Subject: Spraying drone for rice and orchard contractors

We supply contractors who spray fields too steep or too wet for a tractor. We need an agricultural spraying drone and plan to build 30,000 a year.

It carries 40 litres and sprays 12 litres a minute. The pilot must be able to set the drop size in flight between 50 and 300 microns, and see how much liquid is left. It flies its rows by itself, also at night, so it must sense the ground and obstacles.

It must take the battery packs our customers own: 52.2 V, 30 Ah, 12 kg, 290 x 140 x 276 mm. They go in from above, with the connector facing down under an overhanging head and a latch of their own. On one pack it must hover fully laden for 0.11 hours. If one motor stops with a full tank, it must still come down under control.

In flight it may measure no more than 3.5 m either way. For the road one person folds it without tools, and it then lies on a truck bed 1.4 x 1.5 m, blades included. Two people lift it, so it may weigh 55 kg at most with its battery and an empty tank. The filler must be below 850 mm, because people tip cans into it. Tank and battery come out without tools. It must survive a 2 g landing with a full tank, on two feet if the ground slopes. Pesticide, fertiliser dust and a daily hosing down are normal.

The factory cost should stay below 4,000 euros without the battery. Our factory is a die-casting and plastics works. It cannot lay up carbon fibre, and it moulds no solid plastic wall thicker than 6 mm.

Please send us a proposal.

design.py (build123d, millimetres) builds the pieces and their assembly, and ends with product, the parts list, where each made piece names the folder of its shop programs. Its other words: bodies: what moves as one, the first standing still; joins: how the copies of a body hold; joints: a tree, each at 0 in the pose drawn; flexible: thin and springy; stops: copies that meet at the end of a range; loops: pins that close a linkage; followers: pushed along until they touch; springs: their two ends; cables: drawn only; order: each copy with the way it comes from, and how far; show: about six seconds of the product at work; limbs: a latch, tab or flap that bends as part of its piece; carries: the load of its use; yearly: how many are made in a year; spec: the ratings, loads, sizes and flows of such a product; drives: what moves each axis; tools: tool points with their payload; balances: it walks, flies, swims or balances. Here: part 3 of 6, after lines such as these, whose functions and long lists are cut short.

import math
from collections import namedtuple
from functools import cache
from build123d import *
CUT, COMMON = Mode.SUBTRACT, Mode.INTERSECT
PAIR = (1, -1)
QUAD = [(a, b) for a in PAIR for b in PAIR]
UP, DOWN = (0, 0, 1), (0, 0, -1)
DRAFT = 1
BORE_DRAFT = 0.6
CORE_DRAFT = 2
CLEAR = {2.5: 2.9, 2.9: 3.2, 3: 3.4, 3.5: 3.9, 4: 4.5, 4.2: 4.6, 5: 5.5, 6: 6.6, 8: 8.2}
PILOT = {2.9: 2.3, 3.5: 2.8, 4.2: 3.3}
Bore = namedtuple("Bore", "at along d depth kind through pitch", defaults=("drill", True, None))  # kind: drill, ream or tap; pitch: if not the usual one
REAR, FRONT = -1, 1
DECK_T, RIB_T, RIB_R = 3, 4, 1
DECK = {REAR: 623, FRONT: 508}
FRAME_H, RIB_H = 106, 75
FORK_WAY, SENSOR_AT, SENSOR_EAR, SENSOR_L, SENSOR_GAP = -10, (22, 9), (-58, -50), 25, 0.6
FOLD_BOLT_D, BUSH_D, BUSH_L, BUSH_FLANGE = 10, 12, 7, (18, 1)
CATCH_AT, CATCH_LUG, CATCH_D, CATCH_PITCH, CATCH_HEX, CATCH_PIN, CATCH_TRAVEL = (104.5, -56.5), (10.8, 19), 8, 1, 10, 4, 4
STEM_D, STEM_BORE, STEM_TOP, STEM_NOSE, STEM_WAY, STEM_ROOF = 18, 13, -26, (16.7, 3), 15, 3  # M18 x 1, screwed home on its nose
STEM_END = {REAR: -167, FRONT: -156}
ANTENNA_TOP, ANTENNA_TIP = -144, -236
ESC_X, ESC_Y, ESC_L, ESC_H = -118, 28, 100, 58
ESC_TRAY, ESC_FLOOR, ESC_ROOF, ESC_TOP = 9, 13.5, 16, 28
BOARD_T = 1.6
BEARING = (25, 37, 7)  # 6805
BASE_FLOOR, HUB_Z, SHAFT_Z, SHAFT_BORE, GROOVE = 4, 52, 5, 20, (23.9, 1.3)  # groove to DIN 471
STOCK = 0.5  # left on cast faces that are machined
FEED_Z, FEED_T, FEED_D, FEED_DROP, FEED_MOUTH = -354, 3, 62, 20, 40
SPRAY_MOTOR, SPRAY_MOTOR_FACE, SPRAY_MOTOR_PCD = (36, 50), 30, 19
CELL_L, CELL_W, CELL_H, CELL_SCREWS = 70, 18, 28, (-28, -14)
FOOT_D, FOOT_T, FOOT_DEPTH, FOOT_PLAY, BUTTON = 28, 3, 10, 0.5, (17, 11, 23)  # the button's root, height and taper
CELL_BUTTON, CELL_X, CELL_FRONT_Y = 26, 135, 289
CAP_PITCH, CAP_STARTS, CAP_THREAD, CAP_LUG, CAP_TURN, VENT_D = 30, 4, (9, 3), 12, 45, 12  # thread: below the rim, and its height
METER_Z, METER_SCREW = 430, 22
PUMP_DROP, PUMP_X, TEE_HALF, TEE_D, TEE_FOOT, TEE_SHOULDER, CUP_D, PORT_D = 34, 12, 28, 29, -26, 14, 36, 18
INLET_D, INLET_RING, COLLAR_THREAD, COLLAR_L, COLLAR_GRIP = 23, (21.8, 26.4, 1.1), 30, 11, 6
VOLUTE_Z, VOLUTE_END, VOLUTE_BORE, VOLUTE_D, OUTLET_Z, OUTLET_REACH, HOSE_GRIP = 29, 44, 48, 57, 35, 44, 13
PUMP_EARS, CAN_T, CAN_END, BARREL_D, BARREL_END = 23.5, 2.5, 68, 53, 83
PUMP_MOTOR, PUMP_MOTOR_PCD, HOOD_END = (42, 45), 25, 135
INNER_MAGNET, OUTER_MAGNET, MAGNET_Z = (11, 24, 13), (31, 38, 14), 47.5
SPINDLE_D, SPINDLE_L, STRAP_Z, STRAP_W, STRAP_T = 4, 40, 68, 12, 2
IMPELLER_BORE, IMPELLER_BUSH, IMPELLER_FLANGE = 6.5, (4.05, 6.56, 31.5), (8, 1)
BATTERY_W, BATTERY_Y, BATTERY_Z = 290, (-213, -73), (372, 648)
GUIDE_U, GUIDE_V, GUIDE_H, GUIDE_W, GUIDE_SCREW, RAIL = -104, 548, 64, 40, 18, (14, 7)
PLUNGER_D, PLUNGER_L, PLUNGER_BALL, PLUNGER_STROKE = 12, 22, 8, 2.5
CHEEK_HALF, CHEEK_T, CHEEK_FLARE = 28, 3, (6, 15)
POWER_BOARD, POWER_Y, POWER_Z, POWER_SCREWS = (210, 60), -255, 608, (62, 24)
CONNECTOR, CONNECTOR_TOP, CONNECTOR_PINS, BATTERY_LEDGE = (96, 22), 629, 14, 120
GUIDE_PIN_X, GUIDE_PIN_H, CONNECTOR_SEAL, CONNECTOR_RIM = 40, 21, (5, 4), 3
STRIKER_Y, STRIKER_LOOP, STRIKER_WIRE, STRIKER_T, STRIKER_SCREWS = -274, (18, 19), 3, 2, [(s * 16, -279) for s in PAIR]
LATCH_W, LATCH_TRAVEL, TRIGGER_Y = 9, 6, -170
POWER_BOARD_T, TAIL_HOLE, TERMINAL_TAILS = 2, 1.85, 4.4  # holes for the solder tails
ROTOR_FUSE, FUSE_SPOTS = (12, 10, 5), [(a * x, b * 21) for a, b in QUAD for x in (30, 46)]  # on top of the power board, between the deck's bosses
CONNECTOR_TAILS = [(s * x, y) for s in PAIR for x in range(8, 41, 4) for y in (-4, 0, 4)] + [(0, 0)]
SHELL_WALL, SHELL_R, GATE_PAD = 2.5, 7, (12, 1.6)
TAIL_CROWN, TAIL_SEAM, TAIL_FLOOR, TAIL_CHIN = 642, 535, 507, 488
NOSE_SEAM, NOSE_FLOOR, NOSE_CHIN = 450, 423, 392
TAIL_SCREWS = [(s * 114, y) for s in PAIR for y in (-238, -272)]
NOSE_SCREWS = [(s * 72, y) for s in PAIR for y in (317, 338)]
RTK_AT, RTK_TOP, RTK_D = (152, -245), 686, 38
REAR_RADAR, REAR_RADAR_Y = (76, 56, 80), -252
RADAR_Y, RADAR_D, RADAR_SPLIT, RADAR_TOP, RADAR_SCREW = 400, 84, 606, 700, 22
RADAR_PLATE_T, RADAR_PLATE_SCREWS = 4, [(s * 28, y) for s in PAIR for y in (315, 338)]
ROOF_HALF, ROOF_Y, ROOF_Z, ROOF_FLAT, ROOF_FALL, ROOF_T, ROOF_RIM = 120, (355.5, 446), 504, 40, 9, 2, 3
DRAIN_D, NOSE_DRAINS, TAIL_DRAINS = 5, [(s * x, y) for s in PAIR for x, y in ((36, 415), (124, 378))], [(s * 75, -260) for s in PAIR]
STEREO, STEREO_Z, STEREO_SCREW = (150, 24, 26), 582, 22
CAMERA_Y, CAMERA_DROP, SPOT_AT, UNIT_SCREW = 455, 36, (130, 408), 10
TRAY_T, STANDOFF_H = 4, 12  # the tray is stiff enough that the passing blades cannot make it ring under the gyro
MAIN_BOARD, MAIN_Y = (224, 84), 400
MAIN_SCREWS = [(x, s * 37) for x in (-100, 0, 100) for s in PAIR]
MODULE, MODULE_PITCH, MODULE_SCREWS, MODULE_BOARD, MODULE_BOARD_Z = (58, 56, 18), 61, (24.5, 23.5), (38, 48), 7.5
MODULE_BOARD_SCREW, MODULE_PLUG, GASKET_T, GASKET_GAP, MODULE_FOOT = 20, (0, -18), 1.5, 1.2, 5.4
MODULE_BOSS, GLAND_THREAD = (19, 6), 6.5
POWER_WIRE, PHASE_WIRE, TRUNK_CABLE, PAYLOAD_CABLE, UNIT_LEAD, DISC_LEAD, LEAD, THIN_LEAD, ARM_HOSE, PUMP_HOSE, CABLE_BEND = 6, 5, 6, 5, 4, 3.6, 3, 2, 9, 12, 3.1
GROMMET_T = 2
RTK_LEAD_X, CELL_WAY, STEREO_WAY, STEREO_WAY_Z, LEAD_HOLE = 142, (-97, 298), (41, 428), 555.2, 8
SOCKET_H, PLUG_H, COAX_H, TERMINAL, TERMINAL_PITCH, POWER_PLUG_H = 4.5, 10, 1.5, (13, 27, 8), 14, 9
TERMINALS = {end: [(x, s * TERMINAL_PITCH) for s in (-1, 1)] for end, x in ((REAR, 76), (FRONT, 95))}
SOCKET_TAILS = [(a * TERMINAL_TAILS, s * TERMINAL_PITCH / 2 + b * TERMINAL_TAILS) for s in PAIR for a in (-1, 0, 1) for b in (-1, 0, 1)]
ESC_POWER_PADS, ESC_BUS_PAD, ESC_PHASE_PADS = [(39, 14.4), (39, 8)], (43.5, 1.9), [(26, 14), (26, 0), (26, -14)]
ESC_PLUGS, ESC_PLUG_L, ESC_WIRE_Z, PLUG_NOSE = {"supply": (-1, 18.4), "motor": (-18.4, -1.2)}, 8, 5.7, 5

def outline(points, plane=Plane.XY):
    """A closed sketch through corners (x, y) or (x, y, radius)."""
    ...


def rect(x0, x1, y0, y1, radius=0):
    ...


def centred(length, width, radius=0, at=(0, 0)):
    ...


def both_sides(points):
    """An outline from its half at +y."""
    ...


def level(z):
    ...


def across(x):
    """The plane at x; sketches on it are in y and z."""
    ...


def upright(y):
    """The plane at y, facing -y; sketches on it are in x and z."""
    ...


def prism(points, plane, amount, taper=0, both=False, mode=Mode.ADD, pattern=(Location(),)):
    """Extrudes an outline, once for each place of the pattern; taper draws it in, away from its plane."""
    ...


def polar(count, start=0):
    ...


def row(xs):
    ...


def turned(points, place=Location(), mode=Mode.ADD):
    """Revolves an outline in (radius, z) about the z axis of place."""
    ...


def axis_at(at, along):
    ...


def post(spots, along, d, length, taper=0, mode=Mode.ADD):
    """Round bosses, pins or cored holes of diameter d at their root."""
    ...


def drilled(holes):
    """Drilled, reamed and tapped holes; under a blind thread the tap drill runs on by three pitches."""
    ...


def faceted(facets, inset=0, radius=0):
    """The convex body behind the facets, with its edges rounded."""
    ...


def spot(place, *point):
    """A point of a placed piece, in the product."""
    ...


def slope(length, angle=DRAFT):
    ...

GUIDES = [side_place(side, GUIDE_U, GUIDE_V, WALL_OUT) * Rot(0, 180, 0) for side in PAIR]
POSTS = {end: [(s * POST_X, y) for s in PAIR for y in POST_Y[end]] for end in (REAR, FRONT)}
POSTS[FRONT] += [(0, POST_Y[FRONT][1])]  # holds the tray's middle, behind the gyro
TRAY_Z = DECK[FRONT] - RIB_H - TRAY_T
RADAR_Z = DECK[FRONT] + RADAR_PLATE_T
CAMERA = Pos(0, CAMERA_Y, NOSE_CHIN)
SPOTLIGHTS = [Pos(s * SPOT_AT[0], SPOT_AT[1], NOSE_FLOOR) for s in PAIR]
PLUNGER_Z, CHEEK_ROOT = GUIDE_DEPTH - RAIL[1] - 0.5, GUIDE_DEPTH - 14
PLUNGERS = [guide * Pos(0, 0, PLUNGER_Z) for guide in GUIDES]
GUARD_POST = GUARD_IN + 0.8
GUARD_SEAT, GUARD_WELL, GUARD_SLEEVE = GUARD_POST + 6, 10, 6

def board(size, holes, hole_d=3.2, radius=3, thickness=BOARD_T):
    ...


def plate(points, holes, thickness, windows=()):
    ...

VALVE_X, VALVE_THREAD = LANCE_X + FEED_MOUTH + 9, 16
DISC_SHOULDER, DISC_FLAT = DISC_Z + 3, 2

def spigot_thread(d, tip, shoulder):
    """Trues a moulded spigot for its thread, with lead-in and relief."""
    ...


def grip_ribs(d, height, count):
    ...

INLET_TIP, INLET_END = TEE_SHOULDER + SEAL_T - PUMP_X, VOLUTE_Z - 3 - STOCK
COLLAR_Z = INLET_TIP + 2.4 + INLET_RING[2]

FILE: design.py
def moulded_pump_collar():
    """It turns freely on the pump's inlet and presses it onto its seal by a ring, so that the outlet can be pointed first; z = 0 is behind the thread."""
    r, bore = COLLAR_THREAD / 2, INLET_D / 2 + 0.15
    with BuildPart() as part:
        turned([(bore, -COLLAR_L), (r + 0.2, -COLLAR_L), (r + STOCK, 0), (CUP_D / 2, 0), (CUP_D / 2 - 0.1, COLLAR_GRIP), (r + 0.6, COLLAR_GRIP), (r + STOCK, 2.5), (bore + 0.15, 2.5)])
        grip_ribs(CUP_D, COLLAR_GRIP, 16)
    return part.part


def make_pump_collar():
    with BuildPart() as part:
        add(moulded_pump_collar())
        spigot_thread(COLLAR_THREAD, -COLLAR_L, 0)
    return part.part


def make_collar_ring():
    bore, d, t = INLET_RING
    with BuildPart() as part:
        turned(rect(bore / 2, d / 2, 0, t))
        prism(rect(0, d, -1, 1), level(0), t, mode=CUT)
    return part.part


PUMP_SCREWS = [(a * PUMP_EARS, b * PUMP_EARS) for a, b in QUAD]


def pump_ears(z, amount, hole):
    """Four lugs with screw holes."""
    prism([(25.5, -4), (37, -4, 3.5), (37, 4, 3.5), (25.5, 4)], level(z), amount, DRAFT, pattern=polar(4, 45))
    post([(x, y, z) for x, y in PUMP_SCREWS], UP, hole, amount, mode=CUT)


def pump_outlet():
    with BuildPart() as part:
        post([(OUTLET_REACH, 0, OUTLET_Z)], (-1, 0, 0), 6.4, OUTLET_REACH - 22, 0.6)
    return part.part


def volute_room():
    with BuildPart() as part:
        r = VOLUTE_BORE / 2
        turned([(0, VOLUTE_Z), (r - 0.3, VOLUTE_Z), (r, VOLUTE_END - 1.6), (r + 2.5, VOLUTE_END - 1.6), (r + 2.5, VOLUTE_END), (0, VOLUTE_END)])
    return part.part


def moulded_pump_housing():
    seat, r = VOLUTE_Z - 3, VOLUTE_D / 2
    with BuildPart() as part:
        turned([(8.2, seat), (8.5, INLET_TIP), (INLET_D / 2 + 0.2, INLET_TIP), (INLET_D / 2 + STOCK, seat), (r - 1.5, seat, 2), (r, OUTLET_Z), (r - 0.2, VOLUTE_END), (8, VOLUTE_END)])
        ears = [(x, y, OUTLET_Z) for x, y in PUMP_SCREWS]
        prism(rect(26, 31.5, -1.3, 1.3), level(OUTLET_Z), VOLUTE_END - OUTLET_Z, DRAFT, pattern=polar(4, 45))
        post(ears, UP, 6.8, VOLUTE_END - OUTLET_Z, DRAFT)
        post(ears, UP, PILOT[2.9] - 0.2, VOLUTE_END - OUTLET_Z, -BORE_DRAFT, CUT)
        turned([(0, 22), (4.6, 22), (4.6, OUTLET_REACH - 6), (5.2, OUTLET_REACH - 5.5), (4.3, OUTLET_REACH), (0, OUTLET_REACH)], axis_at((0, 0, OUTLET_Z), (1, 0, 0)))
        add([volute_room(), pump_outlet()], mode=CUT)
        prism(centred(2.4, 20), level(VOLUTE_Z), seat - VOLUTE_Z, DRAFT)  # the bridge that carries the spindle's free end
        post([(0, 0, VOLUTE_Z)], DOWN, 8, 5, DRAFT)
        post([(0, 0, VOLUTE_Z)], DOWN, SPINDLE_D + 0.2, 3, BORE_DRAFT, CUT)
    return part.part


def make_pump_housing():
    with BuildPart() as part:
        add(moulded_pump_housing())
        r = INLET_D / 2
        turned([(r - 0.5, INLET_TIP), (r, INLET_TIP + 0.5), (r, INLET_END), (r + 1, INLET_END), (r + 1, INLET_TIP)], mode=CUT)
        turned(rect(INLET_RING[0] / 2, r + 1, COLLAR_Z - INLET_RING[2], COLLAR_Z), mode=CUT)
    return part.part


def make_pump_can():
    """The closed wall between the two magnet rings; the spindle is shut in between its boss and the housing's bridge."""
    top = VOLUTE_END + CAN_T
    with BuildPart() as part:
        turned([(0, CAN_END), (14.4, CAN_END, 1), (14.8, top), (VOLUTE_D / 2, top), (VOLUTE_D / 2, VOLUTE_END), (23.9, VOLUTE_END), (23.8, VOLUTE_END - 2.5), (22, VOLUTE_END - 2.5), (21.9, VOLUTE_END),
                (13.2, VOLUTE_END), (12.8, CAN_END - 1.6), (4.1, CAN_END - 1.6), (4, 62), (SPINDLE_D / 2 + 0.1, 62), (SPINDLE_D / 2 + 0.05, CAN_END - 1.6), (0, CAN_END - 1.6)])
        pump_ears(VOLUTE_END, CAN_T, CLEAR[2.9])
    return part.part


IMPELLER_Z, IMPELLER_END = 38.5, 61.7
IMPELLER_NOSE = IMPELLER_END - IMPELLER_BUSH[2] + IMPELLER_FLANGE[1]
IMPELLER_HOLES = [Bore((0, 0, IMPELLER_END), DOWN, IMPELLER_BORE, IMPELLER_END - IMPELLER_NOSE)]


def moulded_impeller():
    """It runs wet, with a carbon bush on the ceramic spindle."""
    with BuildPart() as part:
        seat, back = INNER_MAGNET[0] / 2, IMPELLER_Z + 2
        turned([(2.8, IMPELLER_NOSE), (5, IMPELLER_NOSE), (5.4, IMPELLER_Z), (21, IMPELLER_Z), (21, back), (6.2, back), (6.1, MAGNET_Z), (seat, MAGNET_Z), (seat, MAGNET_Z + INNER_MAGNET[2]),
                (6.5, MAGNET_Z + INNER_MAGNET[2]), (6.4, IMPELLER_END), (3, IMPELLER_END), (2.7, IMPELLER_Z)])
        prism(rect(8, 20.8, -0.9, 0.9), level(IMPELLER_Z), VOLUTE_Z + 1 - IMPELLER_Z, DRAFT, pattern=polar(6))
    return part.part


def make_impeller():
    with BuildPart() as part:
        add(moulded_impeller())
        drilled(IMPELLER_HOLES)
    return part.part


def make_impeller_bush():
    """Its flange takes the impeller's pull toward the inlet onto the ceramic washer."""
    with BuildPart() as part:
        add(ring(*IMPELLER_BUSH))
        add(ring(IMPELLER_BUSH[0], *IMPELLER_FLANGE))
    return part.part


CARRIER_R, CARRIER_FLOOR, CARRIER_BACK, CARRIER_END, CARRIER_HUB, CARRIER_BORE = 20.5, 69.5, 72, 77, 6, 5.03


def make_magnet_carrier():
    with BuildPart() as part:
        seat, step = OUTER_MAGNET[1] / 2 + 0.03, MAGNET_Z + OUTER_MAGNET[2]
        turned([(seat + 0.4, MAGNET_Z), (CARRIER_R, MAGNET_Z), (CARRIER_R, CARRIER_BACK), (CARRIER_HUB, CARRIER_BACK, 0.4), (CARRIER_HUB, CARRIER_END), (CARRIER_BORE / 2, CARRIER_END),
                (CARRIER_BORE / 2, CARRIER_FLOOR), (18, CARRIER_FLOOR), (18, step), (seat, step), (seat, MAGNET_Z + 0.4)])
    return part.part


def barrel_room():
    with BuildPart() as part:
        post([(0, 0, VOLUTE_END + CAN_T)], UP, BARREL_D - 2 * SHELL_WALL, BARREL_END - SHELL_WALL - VOLUTE_END - CAN_T, 0.6)
    return part.part


def make_pump_barrel():
    start = VOLUTE_END + CAN_T
    with BuildPart() as part:
        post([(0, 0, start)], UP, BARREL_D, BARREL_END - start, 0.6)
        post([(0, 0, start)], UP, VOLUTE_D, 3, DRAFT)
        pump_ears(start, 3, CLEAR[2.9])
        add(barrel_room(), mode=CUT)
        post([(0, 0, BARREL_END)], DOWN, 14.2, SHELL_WALL, mode=CUT)
        post([(0, s * PUMP_MOTOR_PCD / 2, BARREL_END) for s in PAIR], DOWN, CLEAR[3], SHELL_WALL, mode=CUT)
    return part.part


PUMP_MOTOR_END = BARREL_END + PUMP_MOTOR[1]
HOOD_SCREWS = [(s * PUMP_MOTOR_PCD / 2, 0) for s in PAIR]


def hood_body(inset=0):
    with BuildPart() as part:
        prism(centred(58 - 2 * inset, 60 - 2 * inset, 20 - inset), level(BARREL_END), HOOD_END - inset - BARREL_END, 3)
        fillet(part.edges().group_by(Axis.Z)[-1], 8 - inset)
    return part.part


def make_pump_hood():
    seats = [(x, y, PUMP_MOTOR_END) for x, y in HOOD_SCREWS]
    with BuildPart() as part:
        add(hood_body())
        add(hood_body(2), mode=CUT)
        post(seats, UP, 10, HOOD_END - 1 - PUMP_MOTOR_END, -DRAFT)
        post([(x, y, z + 2) for x, y, z in seats], UP, 6.4, 20, -DRAFT, CUT)
        post(seats, UP, CLEAR[3], 2, mode=CUT)
        post([(0, 0, HOOD_END)], DOWN, 7, 2, mode=CUT)
    return part.part


EYE_Z = BARREL_D / 2 - 0.1


def make_strap_eye():
    """A bridge under the tank's floor, from which a pump hangs by its strap."""
    with BuildPart() as part:
        prism(centred(STRAP_W + 9, 12, 2), level(EYE_Z), PUMP_DROP - EYE_Z, DRAFT)
        prism(centred(STRAP_W + 2, 20), level(PUMP_DROP), EYE_Z + 3 - PUMP_DROP, 3, mode=CUT)
    return part.part


def strap_loop(grow):
    with BuildSketch(Plane.YZ) as sketch:
        r = EYE_Z - 0.1 + grow
        with BuildLine():
            ThreePointArc((-r * 0.6, r * 0.8), (0, -r), (r * 0.6, r * 0.8))
            Polyline((r * 0.6, r * 0.8), (6.2 + grow / 2, EYE_Z + 3 + grow), (-6.2 - grow / 2, EYE_Z + 3 + grow), (-r * 0.6, r * 0.8))
        make_face()
    return sketch.sketch


def make_pump_strap():
    with BuildPart() as part:
        extrude(strap_loop(STRAP_T), STRAP_W / 2, both=True)
        extrude(strap_loop(0), STRAP_W, both=True, mode=CUT)
    return part.part


METER_STAND = 10


def make_meter_bracket():
    bosses = [(s * METER_SCREW, 0, 2) for s in PAIR]
    with BuildPart() as part:
        prism(centred(2 * METER_SCREW + 14, 20, 5), level(0), 2)
        post(bosses, UP, 7.5, METER_STAND - 2, DRAFT)
        post(bosses, UP, PILOT[3.5] - 0.2, METER_STAND, -BORE_DRAFT, CUT)
    return part.part


# ---------------------------------------------------------------- shells
TAIL_SIDES = [((0, -348, TAIL_SEAM), 180), ((190, -300, TAIL_SEAM), 90), ((178, -337, TAIL_SEAM), 135), ((0, -150, TAIL_SEAM), 0)]
TAIL_TOP = [*[(*side, rise) for side, rise in zip(TAIL_SIDES, (3, 5, 5, 3))], ((0, -330, TAIL_CROWN), 180, 82), ((0, -343, 619), 180, 45), ((183, -300, 614), 90, 30), ((174, -333, 600), 135, 35), ((0, 0, 500), 0, -90)]
TAIL_BOTTOM = [*[(*side, rise) for side, rise in zip(TAIL_SIDES, (-40, -30, -38, -3))], ((0, 0, TAIL_FLOOR), 0, -90), ((0, 0, 560), 0, 90)]
TAIL_CHIN_FACETS = [((0, -304, TAIL_CHIN), 180, -35), ((104, 0, TAIL_CHIN), 90, -25), ((0, -160, TAIL_CHIN), 0, -3), ((0, 0, TAIL_CHIN), 0, -90), ((0, 0, 525), 0, 90)]
NOSE_SIDES = [((202, 0, NOSE_SEAM), 90), ((0, 462, NOSE_SEAM), 0), ((172, 425, NOSE_SEAM), 52), ((0, 240, NOSE_SEAM), 180)]
BEAK_SIDES = [((92, 440, NOSE_SEAM), 68), ((0, 520, NOSE_SEAM), 0)]
NOSE_TOP = [*[(*side, rise) for side, rise in zip(NOSE_SIDES, (5, 22, 16, 3))], ((0, 303, 560), 0, 78), ((196, 330, 516), 82, 62), ((0, 0, 420), 0, -90)]
BEAK_TOP = [*[(*side, rise) for side, rise in zip(BEAK_SIDES, (20, 14))], ((0, 495, 510), 0, 50), ((0, 303, 574), 0, 82), ((0, 262, NOSE_SEAM), 180, 3), ((0, 0, 425), 0, -90)]
NOSE_BOTTOM = [*[(*side, rise) for side, rise in zip(NOSE_SIDES, (-15, -12, -12, -3))], ((0, 0, NOSE_FLOOR), 0, -90), ((0, 0, 480), 0, 90)]
BEAK_BOTTOM = [*[(*side, rise) for side, rise in zip(BEAK_SIDES, (-30, -28))], ((0, 395, NOSE_CHIN), 180, -40), ((0, 0, NOSE_CHIN), 0, -90), ((0, 0, 475), 0, 90)]
VENTS = [(s * (84 - 2.5 * k), 368 + 8 * k) for s in PAIR for k in range(5)]


@cache
def tail_top_body(inset=0):
    """Two shoulders with a collar for each antenna, and a trough between them."""
    with BuildPart() as part:
        add(faceted(TAIL_TOP, inset, SHELL_R))
        trough = Plane((0, -330, TAIL_CROWN - inset), x_dir=(1, 0, 0), z_dir=(0, -math.cos(math.radians(8)), -math.sin(math.radians(8))))
        prism([(-60 - inset / 2, -15), (60 + inset / 2, -15), (80 + inset / 2, 5), (-80 - inset / 2, 5)], trough, 250, both=True, mode=CUT)
        post([(s * RTK_AT[0], RTK_AT[1], 612) for s in PAIR], UP, RTK_D + 14 - 2 * inset, 52 - inset, 3.5)
        split(bisect_by=level(TAIL_SEAM), keep=Keep.TOP)
    return part.part


@cache
def tail_bottom_body(inset=0):
    """A shallow pan with a chin on each side of the rear radar."""
    with BuildPart() as part:
        add(faceted(TAIL_CHIN_FACETS, inset, SHELL_R))
        half = REAR_RADAR[0] / 2 + 2 + inset
        prism([(-half - 6, TAIL_CHIN - 1), (half + 6, TAIL_CHIN - 1), (half - 1, TAIL_FLOOR + 6), (1 - half, TAIL_FLOOR + 6)], upright(0), 400, mode=CUT)
        add(faceted(TAIL_BOTTOM, inset, SHELL_R))
        split(bisect_by=level(TAIL_SEAM), keep=Keep.BOTTOM)
    return part.part


@cache
def nose_top_body(inset=0):
    with BuildPart() as part:
        add(faceted(NOSE_TOP, inset, SHELL_R))
        add(faceted(BEAK_TOP, inset, SHELL_R))
        split(bisect_by=level(NOSE_SEAM), keep=Keep.TOP)
    return part.part


@cache
def nose_bottom_body(inset=0):
    with BuildPart() as part:
        add(faceted(NOSE_BOTTOM, inset, SHELL_R))
        add(faceted(BEAK_BOTTOM, inset, SHELL_R))
        split(bisect_by=level(NOSE_SEAM), keep=Keep.BOTTOM)
    return part.part


def plan(points):
    """An outline from its right half."""
    return [*points, *[(-p[0], *p[1:]) for p in reversed(points)]]


def roof_bosses(body, spots, foot, d=7):
    """Screw bosses that hang from a shell's roof down to the deck."""
    with BuildPart() as part:
        post([(x, y, foot) for x, y in spots], UP, d, 80, -BORE_DRAFT)
        add(body(SHELL_WALL / 2), mode=COMMON)
    return part.part


def fork_arch(end):
    """The room that a cover leaves over the two forks."""
    seam, ys = {REAR: (TAIL_SEAM, (-304, -200)), FRONT: (NOSE_SEAM, (362, 290))}[end]
    with BuildPart() as part:
        prism(plan([(230, y) for y in ys]), level(seam - 1), DECK[end] + 5 - seam, DRAFT)
    return part.part


def make_tail_cover():
    with BuildPart() as part:
        add(tail_top_body())
        add(tail_top_body(SHELL_WALL), mode=CUT)
        prism(plan([(220, -380), (220, -297), (181, -297), (181, -214), (84, -214), (60, -283)]), level(TAIL_SEAM), 140, DRAFT, mode=COMMON)
        add(fork_arch(REAR), mode=CUT)
        add(roof_bosses(tail_top_body, TAIL_SCREWS, DECK[REAR]))
        post([(x, y, DECK[REAR]) for x, y in TAIL_SCREWS], UP, PILOT[3.5], 13, BORE_DRAFT, CUT)
        post([(s * RTK_AT[0], RTK_AT[1], DECK[REAR]) for s in PAIR], UP, RTK_D + 2, 46, 0.7, CUT)
    return part.part


REAR_RADAR_SCREWS = [(s * 2 * UNIT_SCREW, REAR_RADAR_Y) for s in PAIR]

def make_tail_pan():
    seat = DECK[REAR] - RIB_H
    with BuildPart() as part:
        add(tail_bottom_body())
        add(tail_bottom_body(SHELL_WALL), mode=CUT)
        prism(plan([(220, -380), (220, -297), (138, -297), (138, -214)]), level(TAIL_SEAM), -60, DRAFT, mode=COMMON)
        prism(centred(GATE_PAD[0], 2, 0, (0, TAIL_SIDES[0][0][1] + 1)), level(TAIL_SEAM), -GATE_PAD[1])  # a flat for the gate
        post([(x, y, seat) for x, y in POSTS[REAR]], DOWN, 11, seat - TAIL_FLOOR - 1, -DRAFT)
        post([(x, y, seat - SHELL_WALL) for x, y in POSTS[REAR]], DOWN, 7, 50, -DRAFT, CUT)
        post([(x, y, seat) for x, y in POSTS[REAR]], DOWN, CLEAR[3], SHELL_WALL, mode=CUT)
        post([(x, y, TAIL_FLOOR) for x, y in REAR_RADAR_SCREWS], UP, CLEAR[3], SHELL_WALL, mode=CUT)
        post([(0, REAR_RADAR_Y, TAIL_FLOOR)], UP, 10, SHELL_WALL, mode=CUT)
        post([(x, y, TAIL_CHIN) for x, y in TAIL_DRAINS], UP, DRAIN_D, SHELL_WALL, mode=CUT)
    return part.part


def make_nose_cover():
    with BuildPart() as part:
        add(nose_top_body())
        add(nose_top_body(SHELL_WALL), mode=CUT)
        prism(plan([(230, 560), (230, 358), (188, 358), (188, 308)]), level(NOSE_SEAM - 1), 140, DRAFT, mode=COMMON)
        add(fork_arch(FRONT), mode=CUT)
        add(roof_bosses(nose_top_body, NOSE_SCREWS, DECK[FRONT], 12.5))
        post([(x, y, DECK[FRONT] + DECK_T) for x, y in NOSE_SCREWS], UP, 8.4, 80, -BORE_DRAFT, CUT)
        post([(x, y, DECK[FRONT]) for x, y in NOSE_SCREWS], UP, CLEAR[4], DECK_T, -DRAFT, CUT)
        post([(0, RADAR_Y, 520)], UP, RADAR_D + 1, 70, -DRAFT, CUT)
        post([(*STEREO_WAY, STEREO_WAY_Z - DECK_T / 2)], UP, LEAD_HOLE + 5, DECK_T)  # a level seat for the grommet
        for s in PAIR:
            post([(*STEREO_WAY, STEREO_WAY_Z + s * DECK_T / 2)], (0, 0, s), LEAD_HOLE + 2, 2, -CORE_DRAFT, CUT)
        post([(*STEREO_WAY, STEREO_WAY_Z - DECK_T)], UP, LEAD_HOLE, 2 * DECK_T, mode=CUT)
        for at in VENTS:
            prism(centred(26, 5.5, 0, at), level(590), -80, DRAFT, mode=CUT)
    return part.part


NOSE_PAN_SCREWS = [(x, MAIN_Y + y) for x, y in MAIN_SCREWS if x]
UNIT_SCREWS = [unit * Pos(0, s * UNIT_SCREW, SHELL_WALL) for unit in (*SPOTLIGHTS, CAMERA) for s in PAIR]


def make_nose_pan():
    with BuildPart() as part:
        add(nose_bottom_body())
        add(nose_bottom_body(SHELL_WALL), mode=CUT)
        prism(plan([(230, 560), (230, 362), (148, 362), (148, 290)]), level(NOSE_SEAM), -70, DRAFT, mode=COMMON)
        post([(x, y, TRAY_Z) for x, y in NOSE_PAN_SCREWS], DOWN, 11, TRAY_Z - NOSE_FLOOR - 1, -DRAFT)
        post([(x, y, TRAY_Z - SHELL_WALL) for x, y in NOSE_PAN_SCREWS], DOWN, 7, 30, -DRAFT, CUT)
        post([(x, y, TRAY_Z) for x, y in NOSE_PAN_SCREWS], DOWN, CLEAR[3], SHELL_WALL, mode=CUT)
        post([place.position for place in UNIT_SCREWS], DOWN, CLEAR[3], SHELL_WALL, mode=CUT)
        post([unit.position for unit in (*SPOTLIGHTS, CAMERA)], UP, 8, SHELL_WALL, mode=CUT)
        post([(x, y, NOSE_CHIN) for x, y in NOSE_DRAINS], UP, DRAIN_D, NOSE_FLOOR + SHELL_WALL - NOSE_CHIN, mode=CUT)
    return part.part


def under_roof(rise):
    """All that lies below the splash roof's top, lifted by so much."""
    reach = ROOF_HALF - ROOF_FLAT
    with BuildPart() as part:
        prism(plan([(ROOF_HALF + reach, 0), (ROOF_HALF + reach, ROOF_Z + rise - 2 * ROOF_FALL), (ROOF_FLAT, ROOF_Z + rise)]), upright(RADAR_Y), 150, both=True)
    return part.part


def make_splash_roof():
    """Catches what comes through the vents and round the radar, and sheds it beside the distribution board"""
    (y0, y1), under, bosses = ROOF_Y, ROOF_Z - ROOF_T, [(x, y, ROOF_Z - ROOF_T) for x, y in RADAR_SCREWS]
    with BuildPart() as trough:
        prism(plan([(ROOF_HALF + 4, y0 + ROOF_T), (ROOF_HALF + 4, y1 - 25 - ROOF_T), (ROOF_FLAT, y1 - ROOF_T)]), level(ROOF_Z + ROOF_RIM + 1), -20, DRAFT)
        add(under_roof(0), mode=CUT)
    with BuildPart() as part:
        prism(plan([(ROOF_HALF, y0), (ROOF_HALF, y1 - 24), (ROOF_FLAT, y1)]), level(under - ROOF_FALL), 20, DRAFT)
        add(under_roof(ROOF_RIM), mode=COMMON)
        add([under_roof(-ROOF_T), trough.part], mode=CUT)
        post(bosses, UP, 9, DECK[FRONT] - under, DRAFT)
        post(bosses, UP, CLEAR[4], DECK[FRONT] - under, -BORE_DRAFT, CUT)
        post([(0, RADAR_Y, under)], UP, 19.8, RADAR_Z - 0.5 - under, BORE_DRAFT)  # a collar that leads the radar's cable through its plate
        post([(0, RADAR_Y, under)], UP, 15.6, RADAR_Z - under, -BORE_DRAFT, CUT)
    return part.part


# ---------------------------------------------------------------- boards and their brackets
TRAY_OUTLINE = plan([(134, 273, 4), (134, 356, 6), (110, 372, 6), (110, 446, 6)])
TRAY_HOLES = [*[(at, CLEAR[3]) for at in POSTS[FRONT]], *[((x, MAIN_Y + y), 4.2) for x, y in MAIN_SCREWS]]
TRAY_WINDOWS = [rect(-70, 70, 288, 332, 8), rect(-50, 50, 385, 426, 8)]
RADAR_SCREWS = [(a * RADAR_SCREW, RADAR_Y + b * RADAR_SCREW) for a, b in QUAD]
RADAR_PLATE = rect(-38, 38, 306, RADAR_Y + 32, 8)
RADAR_PLATE_HOLES = [*[(at, CLEAR[4]) for at in RADAR_PLATE_SCREWS + RADAR_SCREWS], ((0, RADAR_Y), 20)]
MODULE_CORNERS = [(a * MODULE_SCREWS[0], b * MODULE_SCREWS[1]) for a, b in QUAD]
MODULE_OUTLINE = centred(*MODULE[:2], 4)
MODULE_HOLES = [(k * MODULE_PITCH + x, y) for k in (-1, 0, 1) for x, y in MODULE_CORNERS]
MODULE_BOARD_HOLES = [(s * 14, s * MODULE_BOARD_SCREW) for s in PAIR]
POWER_HOLES = [(a * POWER_SCREWS[0], b * POWER_SCREWS[1]) for a, b in QUAD]
GASKET_HOLES = [(at, MODULE_FOOT + 0.2) for at in MODULE_CORNERS]


def module_room(inset=0):
    """The inside of a module's case, between its four screw columns."""
    corners = [(20, -25, 1.5), (20, -19, 3), (26, -19, 1.5), (26, 19, 1.5), (20, 19, 3), (20, 25, 1.5)]
    return plan([(x - inset, y - math.copysign(inset, y), r) for x, y, r in corners])


def make_board_tray():
    return plate(TRAY_OUTLINE, TRAY_HOLES, TRAY_T, TRAY_WINDOWS)


def make_radar_plate():
    return plate(RADAR_PLATE, RADAR_PLATE_HOLES, RADAR_PLATE_T)


def make_module_gasket():
    return plate(MODULE_OUTLINE, GASKET_HOLES, GASKET_T, [module_room()])


CONNECTOR_SEAL_OUTLINE, CONNECTOR_SEAL_WINDOW = centred(*[v + 2 * CONNECTOR_SEAL[0] for v in CONNECTOR], 8), centred(*CONNECTOR, 4)


def make_connector_seal():
    """Sponge that hugs the connector and is pressed onto the deck by the rim under the battery's head."""
    return plate(CONNECTOR_SEAL_OUTLINE, [], CONNECTOR_SEAL[1], [CONNECTOR_SEAL_WINDOW])


MODULE_CASE_HOLES = [Bore((x, y, -GASKET_GAP), UP, 3, 8, "tap", False) for x, y in MODULE_CORNERS]
MODULE_CASE_HOLES += [Bore((x, y, MODULE_BOARD_Z + BOARD_T), UP, 2.5, 4.5, "tap", False) for x, y in MODULE_BOARD_HOLES]
MODULE_CASE_HOLES += [Bore((0, 0, MODULE[2] + MODULE_BOSS[1]), DOWN, VENT_D, MODULE_BOSS[1] + 2, "tap")]


def cast_module_case():
    roof = MODULE[2] - 2
    with BuildPart() as part:
        prism(MODULE_OUTLINE, level(0), MODULE[2], 1.5)
        loft([outline(module_room()), outline(module_room(slope(roof, CORE_DRAFT)), level(roof))], ruled=True, mode=CUT)
        post([(x, y, 0) for x, y in MODULE_CORNERS], DOWN, MODULE_FOOT, GASKET_GAP, 3)  # feet that set the gasket's squeeze
        post([(x, y, roof) for x, y in MODULE_BOARD_HOLES], DOWN, 6, roof - MODULE_BOARD_Z - BOARD_T, 3)
        prism(centred(2, MODULE[1] - 6), level(MODULE[2]), 6, CORE_DRAFT, pattern=row(range(-18, 19, 6)))
        post([(0, 0, MODULE[2])], UP, *MODULE_BOSS, CORE_DRAFT)
        post([(0, 0, roof)], UP, VENT_D - 2.6, MODULE_BOSS[1] + 2, -CORE_DRAFT, CUT)
    return part.part


def make_module_case():
    with BuildPart() as part:
        add(cast_module_case())
        drilled(MODULE_CASE_HOLES)
    return part.part


def make_power_board():
    terminals = [(s * x + u, y + v) for s in PAIR for spots in TERMINALS.values() for x, y in spots for u, v in SOCKET_TAILS]
    with BuildPart() as part:
        add(board(POWER_BOARD, POWER_HOLES, thickness=POWER_BOARD_T))
        with Locations(*CONNECTOR_TAILS, *terminals):
            Hole(TAIL_HOLE / 2)
    return part.part


def make_distribution_board():
    return board(MAIN_BOARD, MAIN_SCREWS + MODULE_HOLES)


def make_avionics_board():
    return board(MODULE_BOARD, MODULE_BOARD_HOLES, 2.7, 2)


def make_radio_board():
    return board(MODULE_BOARD, MODULE_BOARD_HOLES, 2.7, 2)


def make_spray_board():
    return board(MODULE_BOARD, MODULE_BOARD_HOLES, 2.7, 2)


# ---------------------------------------------------------------- bought units
LATCH_TOP, LATCH_BAR = DECK[REAR] + STRIKER_LOOP[1] - STRIKER_WIRE - 0.3, (BATTERY_Z[1] + 0.2, BATTERY_Z[1] + 4)


def make_battery():
    """14S pack; its rails run in the guides, it stands on their cheeks and the frame's ledge, and its head reaches back over connector and striker."""
    (y0, y1), (z0, z1), half = BATTERY_Y, BATTERY_Z, BATTERY_W / 2
    rail, flank, middle = half + RAIL[1] + 0.5, RAIL[0] / 2 - 0.15, (y0 + y1) / 2
    with BuildPart() as part:
        prism(plan([(rail - 5, z0 + 22), (rail, z0 + 42), (rail, z1 - 24)]), upright(GUIDE_U), flank, both=True)
        prism([(GUIDE_U + y, z) for y, z in plan([(flank - 4, z0 + 22), (flank, z0 + 42), (flank, z1)])], across(0), rail, both=True, mode=COMMON)
        for guide in GUIDES:
            prism(centred(RAIL[0] + 20, 11, 0, (0, -11)), Plane(guide * Pos(0, CHEEK_HALF, CHEEK_ROOT) * Rot(BORE_DRAFT - 90, 0, 0)), 12)
        prism(rect(-half + 2, half - 2, y0 + 2, y1 - 2, 12), level(z0 + 22), z1 - z0 - 46)
        prism(centred(2, 1.2, 0, (0, middle)), level(z0 + 22), z1 - z0 - 46, mode=CUT, pattern=row((2 - half, half - 2)))  # the case's seam
        prism(rect(-half, half, y0, y1, 14), level(z0), 22)
        prism(rect(-half, half, y0, y1, 14), level(z1), -24)
        chamfer(part.edges().group_by(Axis.Z)[0] + part.edges().group_by(Axis.Z)[-1], 4)
        prism(centred(BATTERY_W - 36, y1 - y0 - 36, 8, (0, middle)), level(z0), 2, mode=CUT)  # leaves a rim to stand on
        for y, inward in ((y0, 1), (y1, -1)):
            post([(s * x, y, z) for s in PAIR for x in (90, 124) for z in (z0 + 13, z1 - 14)], (0, inward, 0), 7, 1.5, mode=CUT)  # screw wells
        prism(plan([(54, STRIKER_Y - 7, 6), (78, y0), (78, y0 + 40, 6)]), level(CONNECTOR_TOP), z1 + 8 - CONNECTOR_TOP, 4)
        prism(CONNECTOR_SEAL_OUTLINE, Plane((0, POWER_Y, CONNECTOR_TOP)), -CONNECTOR_RIM)
        prism(centred(*[v + 1 for v in CONNECTOR], 4), Plane((0, POWER_Y, CONNECTOR_TOP)), -CONNECTOR_RIM, mode=CUT)
        prism(centred(CONNECTOR[0] - 8, 5, 0, (0, POWER_Y)), level(CONNECTOR_TOP), GUIDE_PIN_H + 1, mode=CUT)
        prism(centred(CONNECTOR[0] - 4, 9, 0, (0, POWER_Y)), level(CONNECTOR_TOP), 4, 30, mode=CUT)
        prism(centred(STRIKER_LOOP[0] + 4, STRIKER_WIRE + 3, 0, (0, STRIKER_Y)), level(CONNECTOR_TOP), STRIKER_LOOP[1] - 4, mode=CUT)
        back, (low, high) = STRIKER_Y + 9 + LATCH_TRAVEL, LATCH_BAR
        prism([(STRIKER_Y - 4, LATCH_TOP - 6.1), (back, LATCH_TOP - 6.1), (back, low - 0.1), (TRIGGER_Y, low - 0.1), (TRIGGER_Y, high + 0.1), (STRIKER_Y + 5, high + 0.1), (STRIKER_Y + 5, LATCH_TOP + 0.1), (STRIKER_Y - 4, LATCH_TOP + 0.1)],
              across(0), LATCH_W / 2 + 0.1, both=True, mode=CUT)
        for plunger, side in zip(PLUNGERS, PAIR):
            apex = PLUNGER_BALL / math.sqrt(3) + 0.01
            turned([(0, 0), (apex * math.sqrt(3), 0), (0, apex)], axis_at(spot(plunger, 0, 0, PLUNGER_STROKE - PLUNGER_BALL / 2), (-side, 0, 0)), CUT)
        prism(plan([(112, z1 - 1), (80, z1 + 34, 40)]), upright(middle), 13, both=True)
        prism(plan([(94, z1), (72, z1 + 23, 30)]), upright(middle), 14, both=True, mode=CUT)
        with Locations(*[(x, y1 - 24, z1) for x in range(-110, 111, 10)]):
            Box(4, 30, 4, mode=CUT)
        post([(40, y0 + 18, z1 + 8)], UP, 14, 1.5)
        with Locations(*[(x, y0 + 18, z1 + 8) for x in (-30, -16, -2, 12)]):
            Box(8, 4, 1, mode=CUT)
    return part.part


def make_battery_latch():
    """The pack's own sprung bolt: its bevel rides over the striker, and the hand on the handle draws it by its trigger."""
    low, high = LATCH_BAR
    with BuildPart() as part:
        prism([(STRIKER_Y - 3.5, LATCH_TOP), (STRIKER_Y - 3.5, LATCH_TOP - 1), (STRIKER_Y + 1, LATCH_TOP - 6), (STRIKER_Y + 9, LATCH_TOP - 6), (STRIKER_Y + 9, low), (TRIGGER_Y + 1, low), (TRIGGER_Y + 1, high),
               (STRIKER_Y + 5, high), (STRIKER_Y + 5, LATCH_TOP)], across(0), LATCH_W / 2, both=True)
        prism(rect(-22, 22, low, low + 22, 4), upright(TRIGGER_Y), -4)
    return part.part


def make_battery_striker():
    (width, height), r = STRIKER_LOOP, STRIKER_WIRE / 2
    with BuildPart() as part:
        with BuildLine(upright(STRIKER_Y)) as path:
            FilletPolyline(*plan([(width / 2 - r, 1), (width / 2 - r, height - r)]), radius=STRIKER_WIRE)
        with BuildSketch(Plane((width / 2 - r, STRIKER_Y, 1))):
            Circle(r)
        sweep(path=path.wire())
        prism(rect(-22, 22, STRIKER_Y - 11, STRIKER_Y + 3, 3), level(0), STRIKER_T)
        post([(x, y, 0) for x, y in STRIKER_SCREWS], UP, CLEAR[4], STRIKER_T, mode=CUT)
    return part.part


def make_rotor_fuse():
    """A ceramic body, a little lower than the two caps that are soldered down."""
    length, width, height = ROTOR_FUSE
    with BuildPart() as part:
        prism(centred(length, width), level(0), height)
        prism(centred(length - 5, width + 1), level(height), -0.3, mode=CUT)
    return part.part


def make_battery_connector():
    with BuildPart() as part:
        prism(centred(*CONNECTOR, 4), level(POWER_Z + POWER_BOARD_T), CONNECTOR_TOP - 1 - POWER_Z - POWER_BOARD_T)
        post([(x, 0, CONNECTOR_TOP - 1) for x in range(8 - GUIDE_PIN_X, GUIDE_PIN_X, 8)], UP, 4.9, CONNECTOR_PINS + 1, 1)
        for s in PAIR:  # the guide pins find the pack first, and shift the floating carrier
            turned([(0, -1), (2.45, -1), (2.45, GUIDE_PIN_H - 4), (0.8, GUIDE_PIN_H), (0, GUIDE_PIN_H)], Pos(s * GUIDE_PIN_X, 0, CONNECTOR_TOP))
    return part.part


def keyed(length, width, at=(0, 0)):
    """A plug's nose, with one corner cut off so that it fits one way only."""
    (x0, y0, _), (x1, _, _), (_, y1, _), _ = centred(length, width, 0, at)
    return [(x0, y0), (x1, y0), (x1, y1 - 2), (x1 - 2, y1), (x0, y1)]


POWER_NOSE = keyed(TERMINAL[0] - 3, TERMINAL[1] - 3)
ESC_NOSES = {name: keyed(y1 - y0 - 4, 4.6, ((y0 + y1) / 2, ESC_WIRE_Z)) for name, (y0, y1) in ESC_PLUGS.items()}


def make_power_terminal():
    with BuildPart() as part:
        prism(centred(*TERMINAL[:2], 1), level(0), TERMINAL[2])
        prism(POWER_NOSE, level(TERMINAL[2]), -PLUG_NOSE, mode=CUT)
    return part.part


def power_plug(angled):
    """Its two wires leave along z, or along x if it is angled."""
    with BuildPart() as part:
        prism(centred(*TERMINAL[:2], 2), level(TERMINAL[2]), POWER_PLUG_H)
        prism(POWER_NOSE, level(TERMINAL[2]), -PLUG_NOSE)
        post([(0, s * TERMINAL_PITCH / 2, TERMINAL[2] + POWER_PLUG_H / 2) for s in PAIR], (1, 0, 0) if angled else UP, POWER_WIRE + 2, POWER_PLUG_H)
    return part.part


def make_controller_socket():
    """It fills the tray's mouth, and its contacts stand on the lands under the board."""
    with BuildPart() as part:
        prism(rect(ESC_PHASE_PADS[0][0] - 4, ESC_L / 2, -17.5, 17.5), level(2.1), 3.4)
        prism(rect(ESC_BUS_PAD[0] - 1.5, ESC_L / 2, -17.5, 17.5), level(2.1), ESC_TRAY - 2.1)
        prism(centred(8, 4.4), level(ESC_TRAY), -4, pattern=[Pos(*at) for at in ESC_POWER_PADS + ESC_PHASE_PADS])
        for nose in ESC_NOSES.values():
            prism(nose, across(ESC_L / 2), -PLUG_NOSE, mode=CUT)
    return part.part


def controller_plug(name):
    with BuildPart() as part:
        prism(rect(*ESC_PLUGS[name], ESC_WIRE_Z - 4, ESC_WIRE_Z + 4, 2), across(ESC_L / 2), ESC_PLUG_L)
        prism(ESC_NOSES[name], across(ESC_L / 2), -PLUG_NOSE)
    return part.part


def make_detent():
    with BuildPart() as part:
        r, room = PLUNGER_D / 2, PLUNGER_BALL / 2 + 0.05
        turned([(0, -PLUNGER_L), (r - 1, -PLUNGER_L), (r, 1 - PLUNGER_L), (r, -1), (r - 1, 0), (3.89, 0), (3.89, -0.5), (room, -0.5), (room, -13.5), (0, -13.5)])
        prism(centred(PLUNGER_D + 1, 2), level(-PLUNGER_L), 2.5, mode=CUT)
    return part.part


def make_detent_ball():
    with BuildPart() as part:
        with Locations((0, 0, PLUNGER_STROKE - PLUNGER_BALL / 2)):
            Sphere(PLUNGER_BALL / 2)
    return part.part


def make_safety_catch():
    with BuildPart() as part:
        hexagon(10, 0, CATCH_HEX)
        turned([*shank(CATCH_D, CATCH_D), (0, 0)])
        post([(0, 0, CATCH_HEX)], DOWN, CATCH_PIN + 0.06, CATCH_HEX + CATCH_D, mode=CUT)
    return part.part


def make_catch_pin():
    """The shutting lever lifts it by its bevel; its knob draws it out of the lever's flange."""
    r, tip, foot = CATCH_PIN / 2, 0.5 - CATCH_D - CATCH_TRAVEL, CATCH_HEX
    with BuildPart() as part:
        turned([(0, tip), (r, tip), (r, foot), (5, foot), (5, foot + 4, 3), (8, foot + 8), (8, foot + 11, 2), (0, foot + 11)])
        prism([(-r - 0.4, -CATCH_D + 0.3), (-r - 0.4, tip), (r - 0.4, tip)], across(0), CATCH_PIN, both=True, mode=CUT)
    return part.part


def make_load_cell():
    """A bending beam, fixed at one end, with a button on the other."""
    with BuildPart() as part:
        half, (d, rise, taper) = CELL_L / 2, BUTTON
        top = CELL_H - rise
        prism([(-half, 0), (-7, 0), (-7, 2), (half, 2), (half, top), (-7, top), (-7, 13), (-half, 13)], Plane.XZ, CELL_W / 2, both=True)
        prism(centred(22, 9, 4, (8, 9.5)), Plane.XZ, CELL_W, both=True, mode=CUT)
        post([(CELL_BUTTON, 0, top)], UP, d, rise, taper)
        post([(x, 0, 0) for x in CELL_SCREWS], UP, CLEAR[4], 13, mode=CUT)
    return part.part


METER_PORT, METER_ENDS = 10, (-27, 47)


def make_flow_meter():
    with BuildPart() as part:
        prism(centred(2 * METER_SCREW + 12, 14, 4), level(METER_STAND), 2)
        post([(s * METER_SCREW, 0, METER_STAND) for s in PAIR], UP, CLEAR[3.5], 2, mode=CUT)
        prism(centred(34, 50, 4, (0, 10)), level(METER_STAND), 16)
        for y, hose, inward in zip(METER_ENDS, (PUMP_HOSE, ARM_HOSE), PAIR):
            post([(s * METER_PORT, y, METER_STAND + 8) for s in PAIR], (0, inward, 0), hose + 3.5, 9)  # twist nuts
        for d, mode in ((9, Mode.ADD), (6, CUT)):
            post([(s * METER_PORT, METER_ENDS[0], METER_STAND + 8) for s in PAIR], (0, 1, 0), d, METER_ENDS[1] - METER_ENDS[0], mode=mode)
    return part.part


def make_payload_socket():
    with BuildPart() as part:
        prism(centred(2 * METER_SCREW + 12, 14, 4), level(METER_STAND), 2)
        post([(s * METER_SCREW, 0, METER_STAND) for s in PAIR], UP, CLEAR[3.5], 2, mode=CUT)
        prism(centred(32, 36, 4), level(METER_STAND - 6), 16)
        post([(0, 18, METER_STAND + 2)], (0, 1, 0), 15, 16)
        post([(x, -18, METER_STAND + 2) for x in (-9, 0, 9)], (0, -1, 0), 7, 8, 5)
    return part.part


def make_rtk_antenna():
    with BuildPart() as part:
        turned([(0, 0), (RTK_D / 2, 0), (RTK_D / 2, 38), (RTK_D / 2 - 1, RTK_TOP - DECK[REAR], 3), (0, RTK_TOP - DECK[REAR])])
        post([(-6, s * UNIT_SCREW, 0) for s in PAIR], UP, 3, 8, mode=CUT)
    return part.part


def make_radio_antenna():
    with BuildPart() as part:
        turned([(STEM_D / 2 + 0.03, ANTENNA_TOP), (13, ANTENNA_TOP), (12, STEM_END[FRONT] - 3), (7.5, STEM_END[FRONT] - 18, 20), (5.5, ANTENNA_TIP, 4), (0, ANTENNA_TIP), (0, STEM_END[FRONT]), (STEM_D / 2 + 0.03, STEM_END[FRONT])])
    return part.part


def make_rear_radar():
    with BuildPart() as part:
        prism(centred(*REAR_RADAR[:2], 9), level(0), -REAR_RADAR[2], DRAFT)
        fillet(part.edges().group_by(Axis.Z)[0], 6)
        post([(s * 2 * UNIT_SCREW, 0, 0) for s in PAIR], DOWN, 3, 8, mode=CUT)
    return part.part


RADAR_FLAT = RADAR_D / 2 - 4


def make_radar():
    """Motor foot and radome."""
    r = RADAR_D / 2
    with BuildPart() as part:
        turned([(0, RADAR_Z), (r, RADAR_Z), (r, RADAR_SPLIT - 2), (r - 3, RADAR_SPLIT - 2), (r - 3, RADAR_SPLIT), (r - 1, RADAR_SPLIT), (r - 3, RADAR_TOP, 6), (0, RADAR_TOP)])
        turned([(0, RADAR_SPLIT - 20), (5.05, RADAR_SPLIT - 20), (5.05, RADAR_SPLIT), (r - 5, RADAR_SPLIT), (r - 6, RADAR_TOP - 4), (0, RADAR_TOP - 4)], mode=CUT)
        prism(rect(-r, r, RADAR_FLAT, r + 1), level(STEREO_Z), STEREO[2] / 2 + 0.5, both=True, mode=CUT)
        post([(a * RADAR_SCREW, b * RADAR_SCREW, RADAR_Z) for a, b in QUAD], UP, 4, 10, mode=CUT)
        post([(0, 0, RADAR_Z)], UP, 5, RADAR_SPLIT - RADAR_Z, mode=CUT)
        post([(s * STEREO_SCREW / 2, RADAR_FLAT, STEREO_Z) for s in PAIR], (0, -1, 0), 3, 8, mode=CUT)
    return part.part


def make_radar_scanner():
    with BuildPart() as part:
        post([(0, 0, RADAR_SPLIT - 20)], UP, 10, 24)
        prism(centred(64, 10), level(RADAR_SPLIT + 3), RADAR_TOP - RADAR_SPLIT - 7.3)
    return part.part


def make_stereo_camera():
    """z points forward."""
    length, depth, height = STEREO
    with BuildPart() as part:
        prism(centred(length, height, 8), level(0), depth, 4)
        post([(s * (length / 2 - 14), 0, depth) for s in PAIR], DOWN, 18, 3, 35, CUT)
        post([(s * STEREO_SCREW / 2, 0, 0) for s in PAIR], UP, CLEAR[3], depth, mode=CUT)
        post([(s * STEREO_SCREW / 2, 0, 19) for s in PAIR], UP, 6.5, depth, mode=CUT)
    return part.part


def make_camera_yoke():
    with BuildPart() as part:
        prism([(-18, 0), (18, 0), (14, -CAMERA_DROP - 13, 12), (-14, -CAMERA_DROP - 13, 12)], across(0), 27, both=True)
        prism(centred(36.4, 50), level(-10), -60, mode=CUT)
        post([(-24, 0, -CAMERA_DROP)], (1, 0, 0), 8.1, 48, mode=CUT)
        post([(0, s * UNIT_SCREW, 0) for s in PAIR], DOWN, 3, 8, mode=CUT)
    return part.part


def make_pilot_camera():
    with BuildPart() as part:
        prism(rect(-16, 20, -16, 16, 9), across(0), 18, both=True)
        post([(-23.8, 0, 0)], (1, 0, 0), 8, 47.6)
        post([(0, 20, 0)], (0, 1, 0), 14, 3)
    return part.part


def make_spotlight():
    with BuildPart() as part:
        prism([(-20, 0), (20, 0), (16, -66, 6), (-12, -66, 6)], across(0), 18, both=True)
        chamfer([e for s in (0, -1) for e in part.edges().group_by(Axis.X)[s] if e.center().Z < -1], 3)
        post([(0, 21, z) for z in (-20, -46)], (0, -1, 0), 24, 8, 30, CUT)
        post([(0, s * UNIT_SCREW, 0) for s in PAIR], DOWN, 3, 8, mode=CUT)
    return part.part


def make_pump_motor():
    with BuildPart() as part:
        post([(0, 0, BARREL_END)], UP, *PUMP_MOTOR)
        post([(0, 0, BARREL_END)], DOWN, 14, 2)
        post([(0, 0, BARREL_END - 2)], UP, 5.1, 30, mode=CUT)
        post([(0, s * PUMP_MOTOR_PCD / 2, BARREL_END) for s in PAIR], UP, 3, 8, mode=CUT)
        post([(x, y, PUMP_MOTOR_END) for x, y in HOOD_SCREWS], DOWN, 3, 8, mode=CUT)
    return part.part


def make_atomizer_motor():
    with BuildPart() as part:
        post([(0, 0, FEED_Z)], UP, *SPRAY_MOTOR)
        turned(rect(SPRAY_MOTOR_FACE / 2, SPRAY_MOTOR[0], FEED_Z, FEED_Z + 5), mode=CUT)
        post([(0, 0, FEED_Z)], DOWN, 10, 2)
        post([(0, 0, FEED_Z - 2)], UP, 5.1, 30, mode=CUT)
        post([(0, s * SPRAY_MOTOR_PCD / 2, FEED_Z) for s in PAIR], UP, 3, 7, mode=CUT)
    return part.part


def make_atomizer_shaft():
    with BuildPart() as part:
        post([(0, 0, DISC_SHOULDER)], UP, 5, FEED_Z + 28 - DISC_SHOULDER)
        prism(rect(DISC_FLAT, 4, -3, 3), level(DISC_SHOULDER), 8, mode=CUT)
        post([(0, 0, DISC_SHOULDER)], DOWN, 4, 9)
    return part.part


VALVE_TOP = 44


def make_valve():
    """Angle valve: a twist nut for the hose on top, a threaded outlet toward -x."""
    with BuildPart() as part:
        prism(centred(18, 18, 4), level(-5), 36)
        post([(0, 0, 31)], UP, 13, VALVE_TOP - 31)
        post([(0, 0, 0)], (-1, 0, 0), 8, 9 + VALVE_THREAD)
        post([(2, 0, 0)], (-1, 0, 0), 4.6, 12 + VALVE_THREAD, mode=CUT)
        post([(0, 0, 0)], UP, 5, VALVE_TOP, mode=CUT)
    return part.part


# ---------------------------------------------------------------- standard parts
CAP_HEADS = {2.5: (4.5, 2), 3: (5.5, 2.5), 4: (7, 3), 5: (8.5, 4), 6: (10, 5)}  # ISO 4762: head, key
BUTTON_HEADS = {3: (5.7, 1.65, 2), 4: (7.6, 2.2, 2.5), 5: (9.5, 2.75, 3)}  # ISO 7380: head, height, key
PAN_HEADS = {2.9: (5.5, 2.4), 3.5: (6.6, 2.9), 4.2: (8, 3.5)}
NUTS = {4: (7, 3.2, 5), 5: (8, 4.7, 6.2), 6: (10, 5.2, 7), 8: (13, 6.8, 9.2)}  # lock nuts: flats, hexagon, height


def hexagon(flats, z, amount, mode=Mode.ADD):
    radius = flats / math.sqrt(3)
    prism([(radius * math.cos(k * math.pi / 3), radius * math.sin(k * math.pi / 3)) for k in range(6)], level(z), amount, mode=mode)


def shank(d, length):
    return [(0, -length), (0.39 * d, -length), (d / 2, 0.12 * d - length), (d / 2, 0)]


@cache
def cap_screw(d, length):
    head, key = CAP_HEADS[d]
    with BuildPart() as part:
        turned([*shank(d, length), (head / 2, 0), (head / 2, 0.9 * d), (head / 2 - 0.1 * d, d), (0, d)])
        hexagon(key, d, -0.55 * d, CUT)
    return part.part


@cache
def button_screw(d, length):
    head, height, key = BUTTON_HEADS[d]
    with BuildPart() as part:
        turned([*shank(d, length), (head / 2, 0), (head / 2, 0.15 * height), (0.42 * head, 0.55 * height), (0.23 * head, height), (0, height)])
        hexagon(key, height, -0.6 * height, CUT)
    return part.part


@cache
def hex_screw(d, length, height):
    with BuildPart() as part:
        turned([*shank(d, length), (0, 0)])
        hexagon(NUTS[d][0], 0, height)
    return part.part


@cache
def tapping_screw(d, length):
    head, height = PAN_HEADS[d]
    with BuildPart() as part:
        turned([(0, -length), (0.1 * d, -length), (d / 2, 0.8 * d - length), (d / 2, 0), (head / 2, 0), (head / 2, 0.58 * height), (head / 3, height), (0, height)])
        for size in ((d, 0.25 * d), (0.25 * d, d)):
            prism(centred(*size), level(height), -height / 2, mode=CUT)
    return part.part


@cache
def shoulder_screw(d, length, thread, thread_length, head, height, key):
    """Head and thread to ISO 7379, in a length between the standard's."""
    with BuildPart() as part:
        r = d / 2 - 0.02
        turned([*shank(thread, length + thread_length)[:3], (thread / 2, -length), (r, -length), (r, 0), (head / 2, 0), (head / 2, height - 0.5), (head / 2 - 0.5, height), (0, height)])
        hexagon(key, height, -0.6 * height, CUT)
    return part.part


@cache
def lock_nut(d):
    flats, body, height = NUTS[d]
    with BuildPart() as part:
        hexagon(flats, 0, body)
        post([(0, 0, body)], UP, 0.94 * flats, height - body, 20)
        post([(0, 0, 0)], UP, d, height, mode=CUT)
    return part.part


@cache
def ring(bore, outside, height):
    with BuildPart() as part:
        turned(rect(bore / 2, outside / 2, 0, height))
    return part.part


def make_bush():
    with BuildPart() as part:
        flange, t = BUSH_FLANGE
        turned([(FOLD_BOLT_D / 2 + 0.02, t - BUSH_L), (BUSH_D / 2, t - BUSH_L), (BUSH_D / 2, 0), (flange / 2, 0), (flange / 2, t), (FOLD_BOLT_D / 2 + 0.02, t)])
    return part.part


def make_stem_bush():
    """Keeps hose and lead off the edges where they enter the stem"""
    with BuildPart() as part:
        bore, r = STEM_BORE / 2, STEM_WAY / 2
        turned([(bore, 0.2), (r, 0.2), (r, STEM_ROOF), (r + 1.5, STEM_ROOF), (r + 1.5, STEM_ROOF + 1), (bore, STEM_ROOF + 1, 1)])
    return part.part


def make_guard_sleeve():
    """The screw clamps through it, and its flange holds the foam."""
    with BuildPart() as part:
        r, length = GUARD_SLEEVE / 2, GUARD_SEAT - GUARD_POST
        turned([(1.6, -length), (r, -length), (r, 0), (4.5, 0), (4.5, 1), (1.6, 1)])
    return part.part


def make_circlip():
    """DIN 471, 25 x 1.2."""
    with BuildPart() as part:
        with BuildSketch():
            with Locations((-0.6, 0)):
                Circle(GROOVE[0] / 2 + 2.4)
            with Locations((14, 0)):
                RectangleRounded(4.6, 11, 1.5)
            Circle(GROOVE[0] / 2, mode=CUT)
            with Locations((14, 0)):
                Rectangle(8, 1.6, mode=CUT)
            with Locations((14.2, 3), (14.2, -3)):
                Circle(1, mode=CUT)
        extrude(amount=1.2)
    return part.part


def make_e_clip():
    """DIN 6799, 5."""
    with BuildPart() as part:
        add(ring(5, 11, 0.7))
        prism([(0, -2.05), (7, -2.05), (7, 2.05), (0, 2.05)], level(0), 1, mode=CUT)
    return part.part


def make_hose_clamp():
    with BuildPart() as part:
        add(ring(PUMP_HOSE - 0.4, PUMP_HOSE + 0.8, 5))
        prism(rect(PUMP_HOSE / 2, PUMP_HOSE / 2 + 3, -2, 2, 1), level(0), 5)
    return part.part


def make_o_ring():
    with BuildPart() as part:
        Torus(VOLUTE_BORE / 2 + 1, 1)
    return part.part


def make_inner_ring():
    return ring(BEARING[0], 28.8, BEARING[2])


def make_outer_ring():
    """With balls and seals, which lie back from the faces."""
    with BuildPart() as part:
        add(ring(33.4, *BEARING[1:]))
        turned(rect(14.45, 17, 0.3, BEARING[2] - 0.3))
    return part.part


def grommet(hole, lip, wall=RIB_T):
    """Open rubber grommet; z = 0 is the middle of its groove."""
    with BuildPart() as part:
        r, half = hole / 2, wall / 2
        turned(both_sides([(r - GROMMET_T, half + GROMMET_T, 0.8), (r + lip, half + GROMMET_T, 0.8), (r + lip, half), (r, half)]))
    return part.part


def make_arm_sensor():
    with BuildPart() as part:
        post([(0, 0, 0)], DOWN, 5, SENSOR_L)
    return part.part
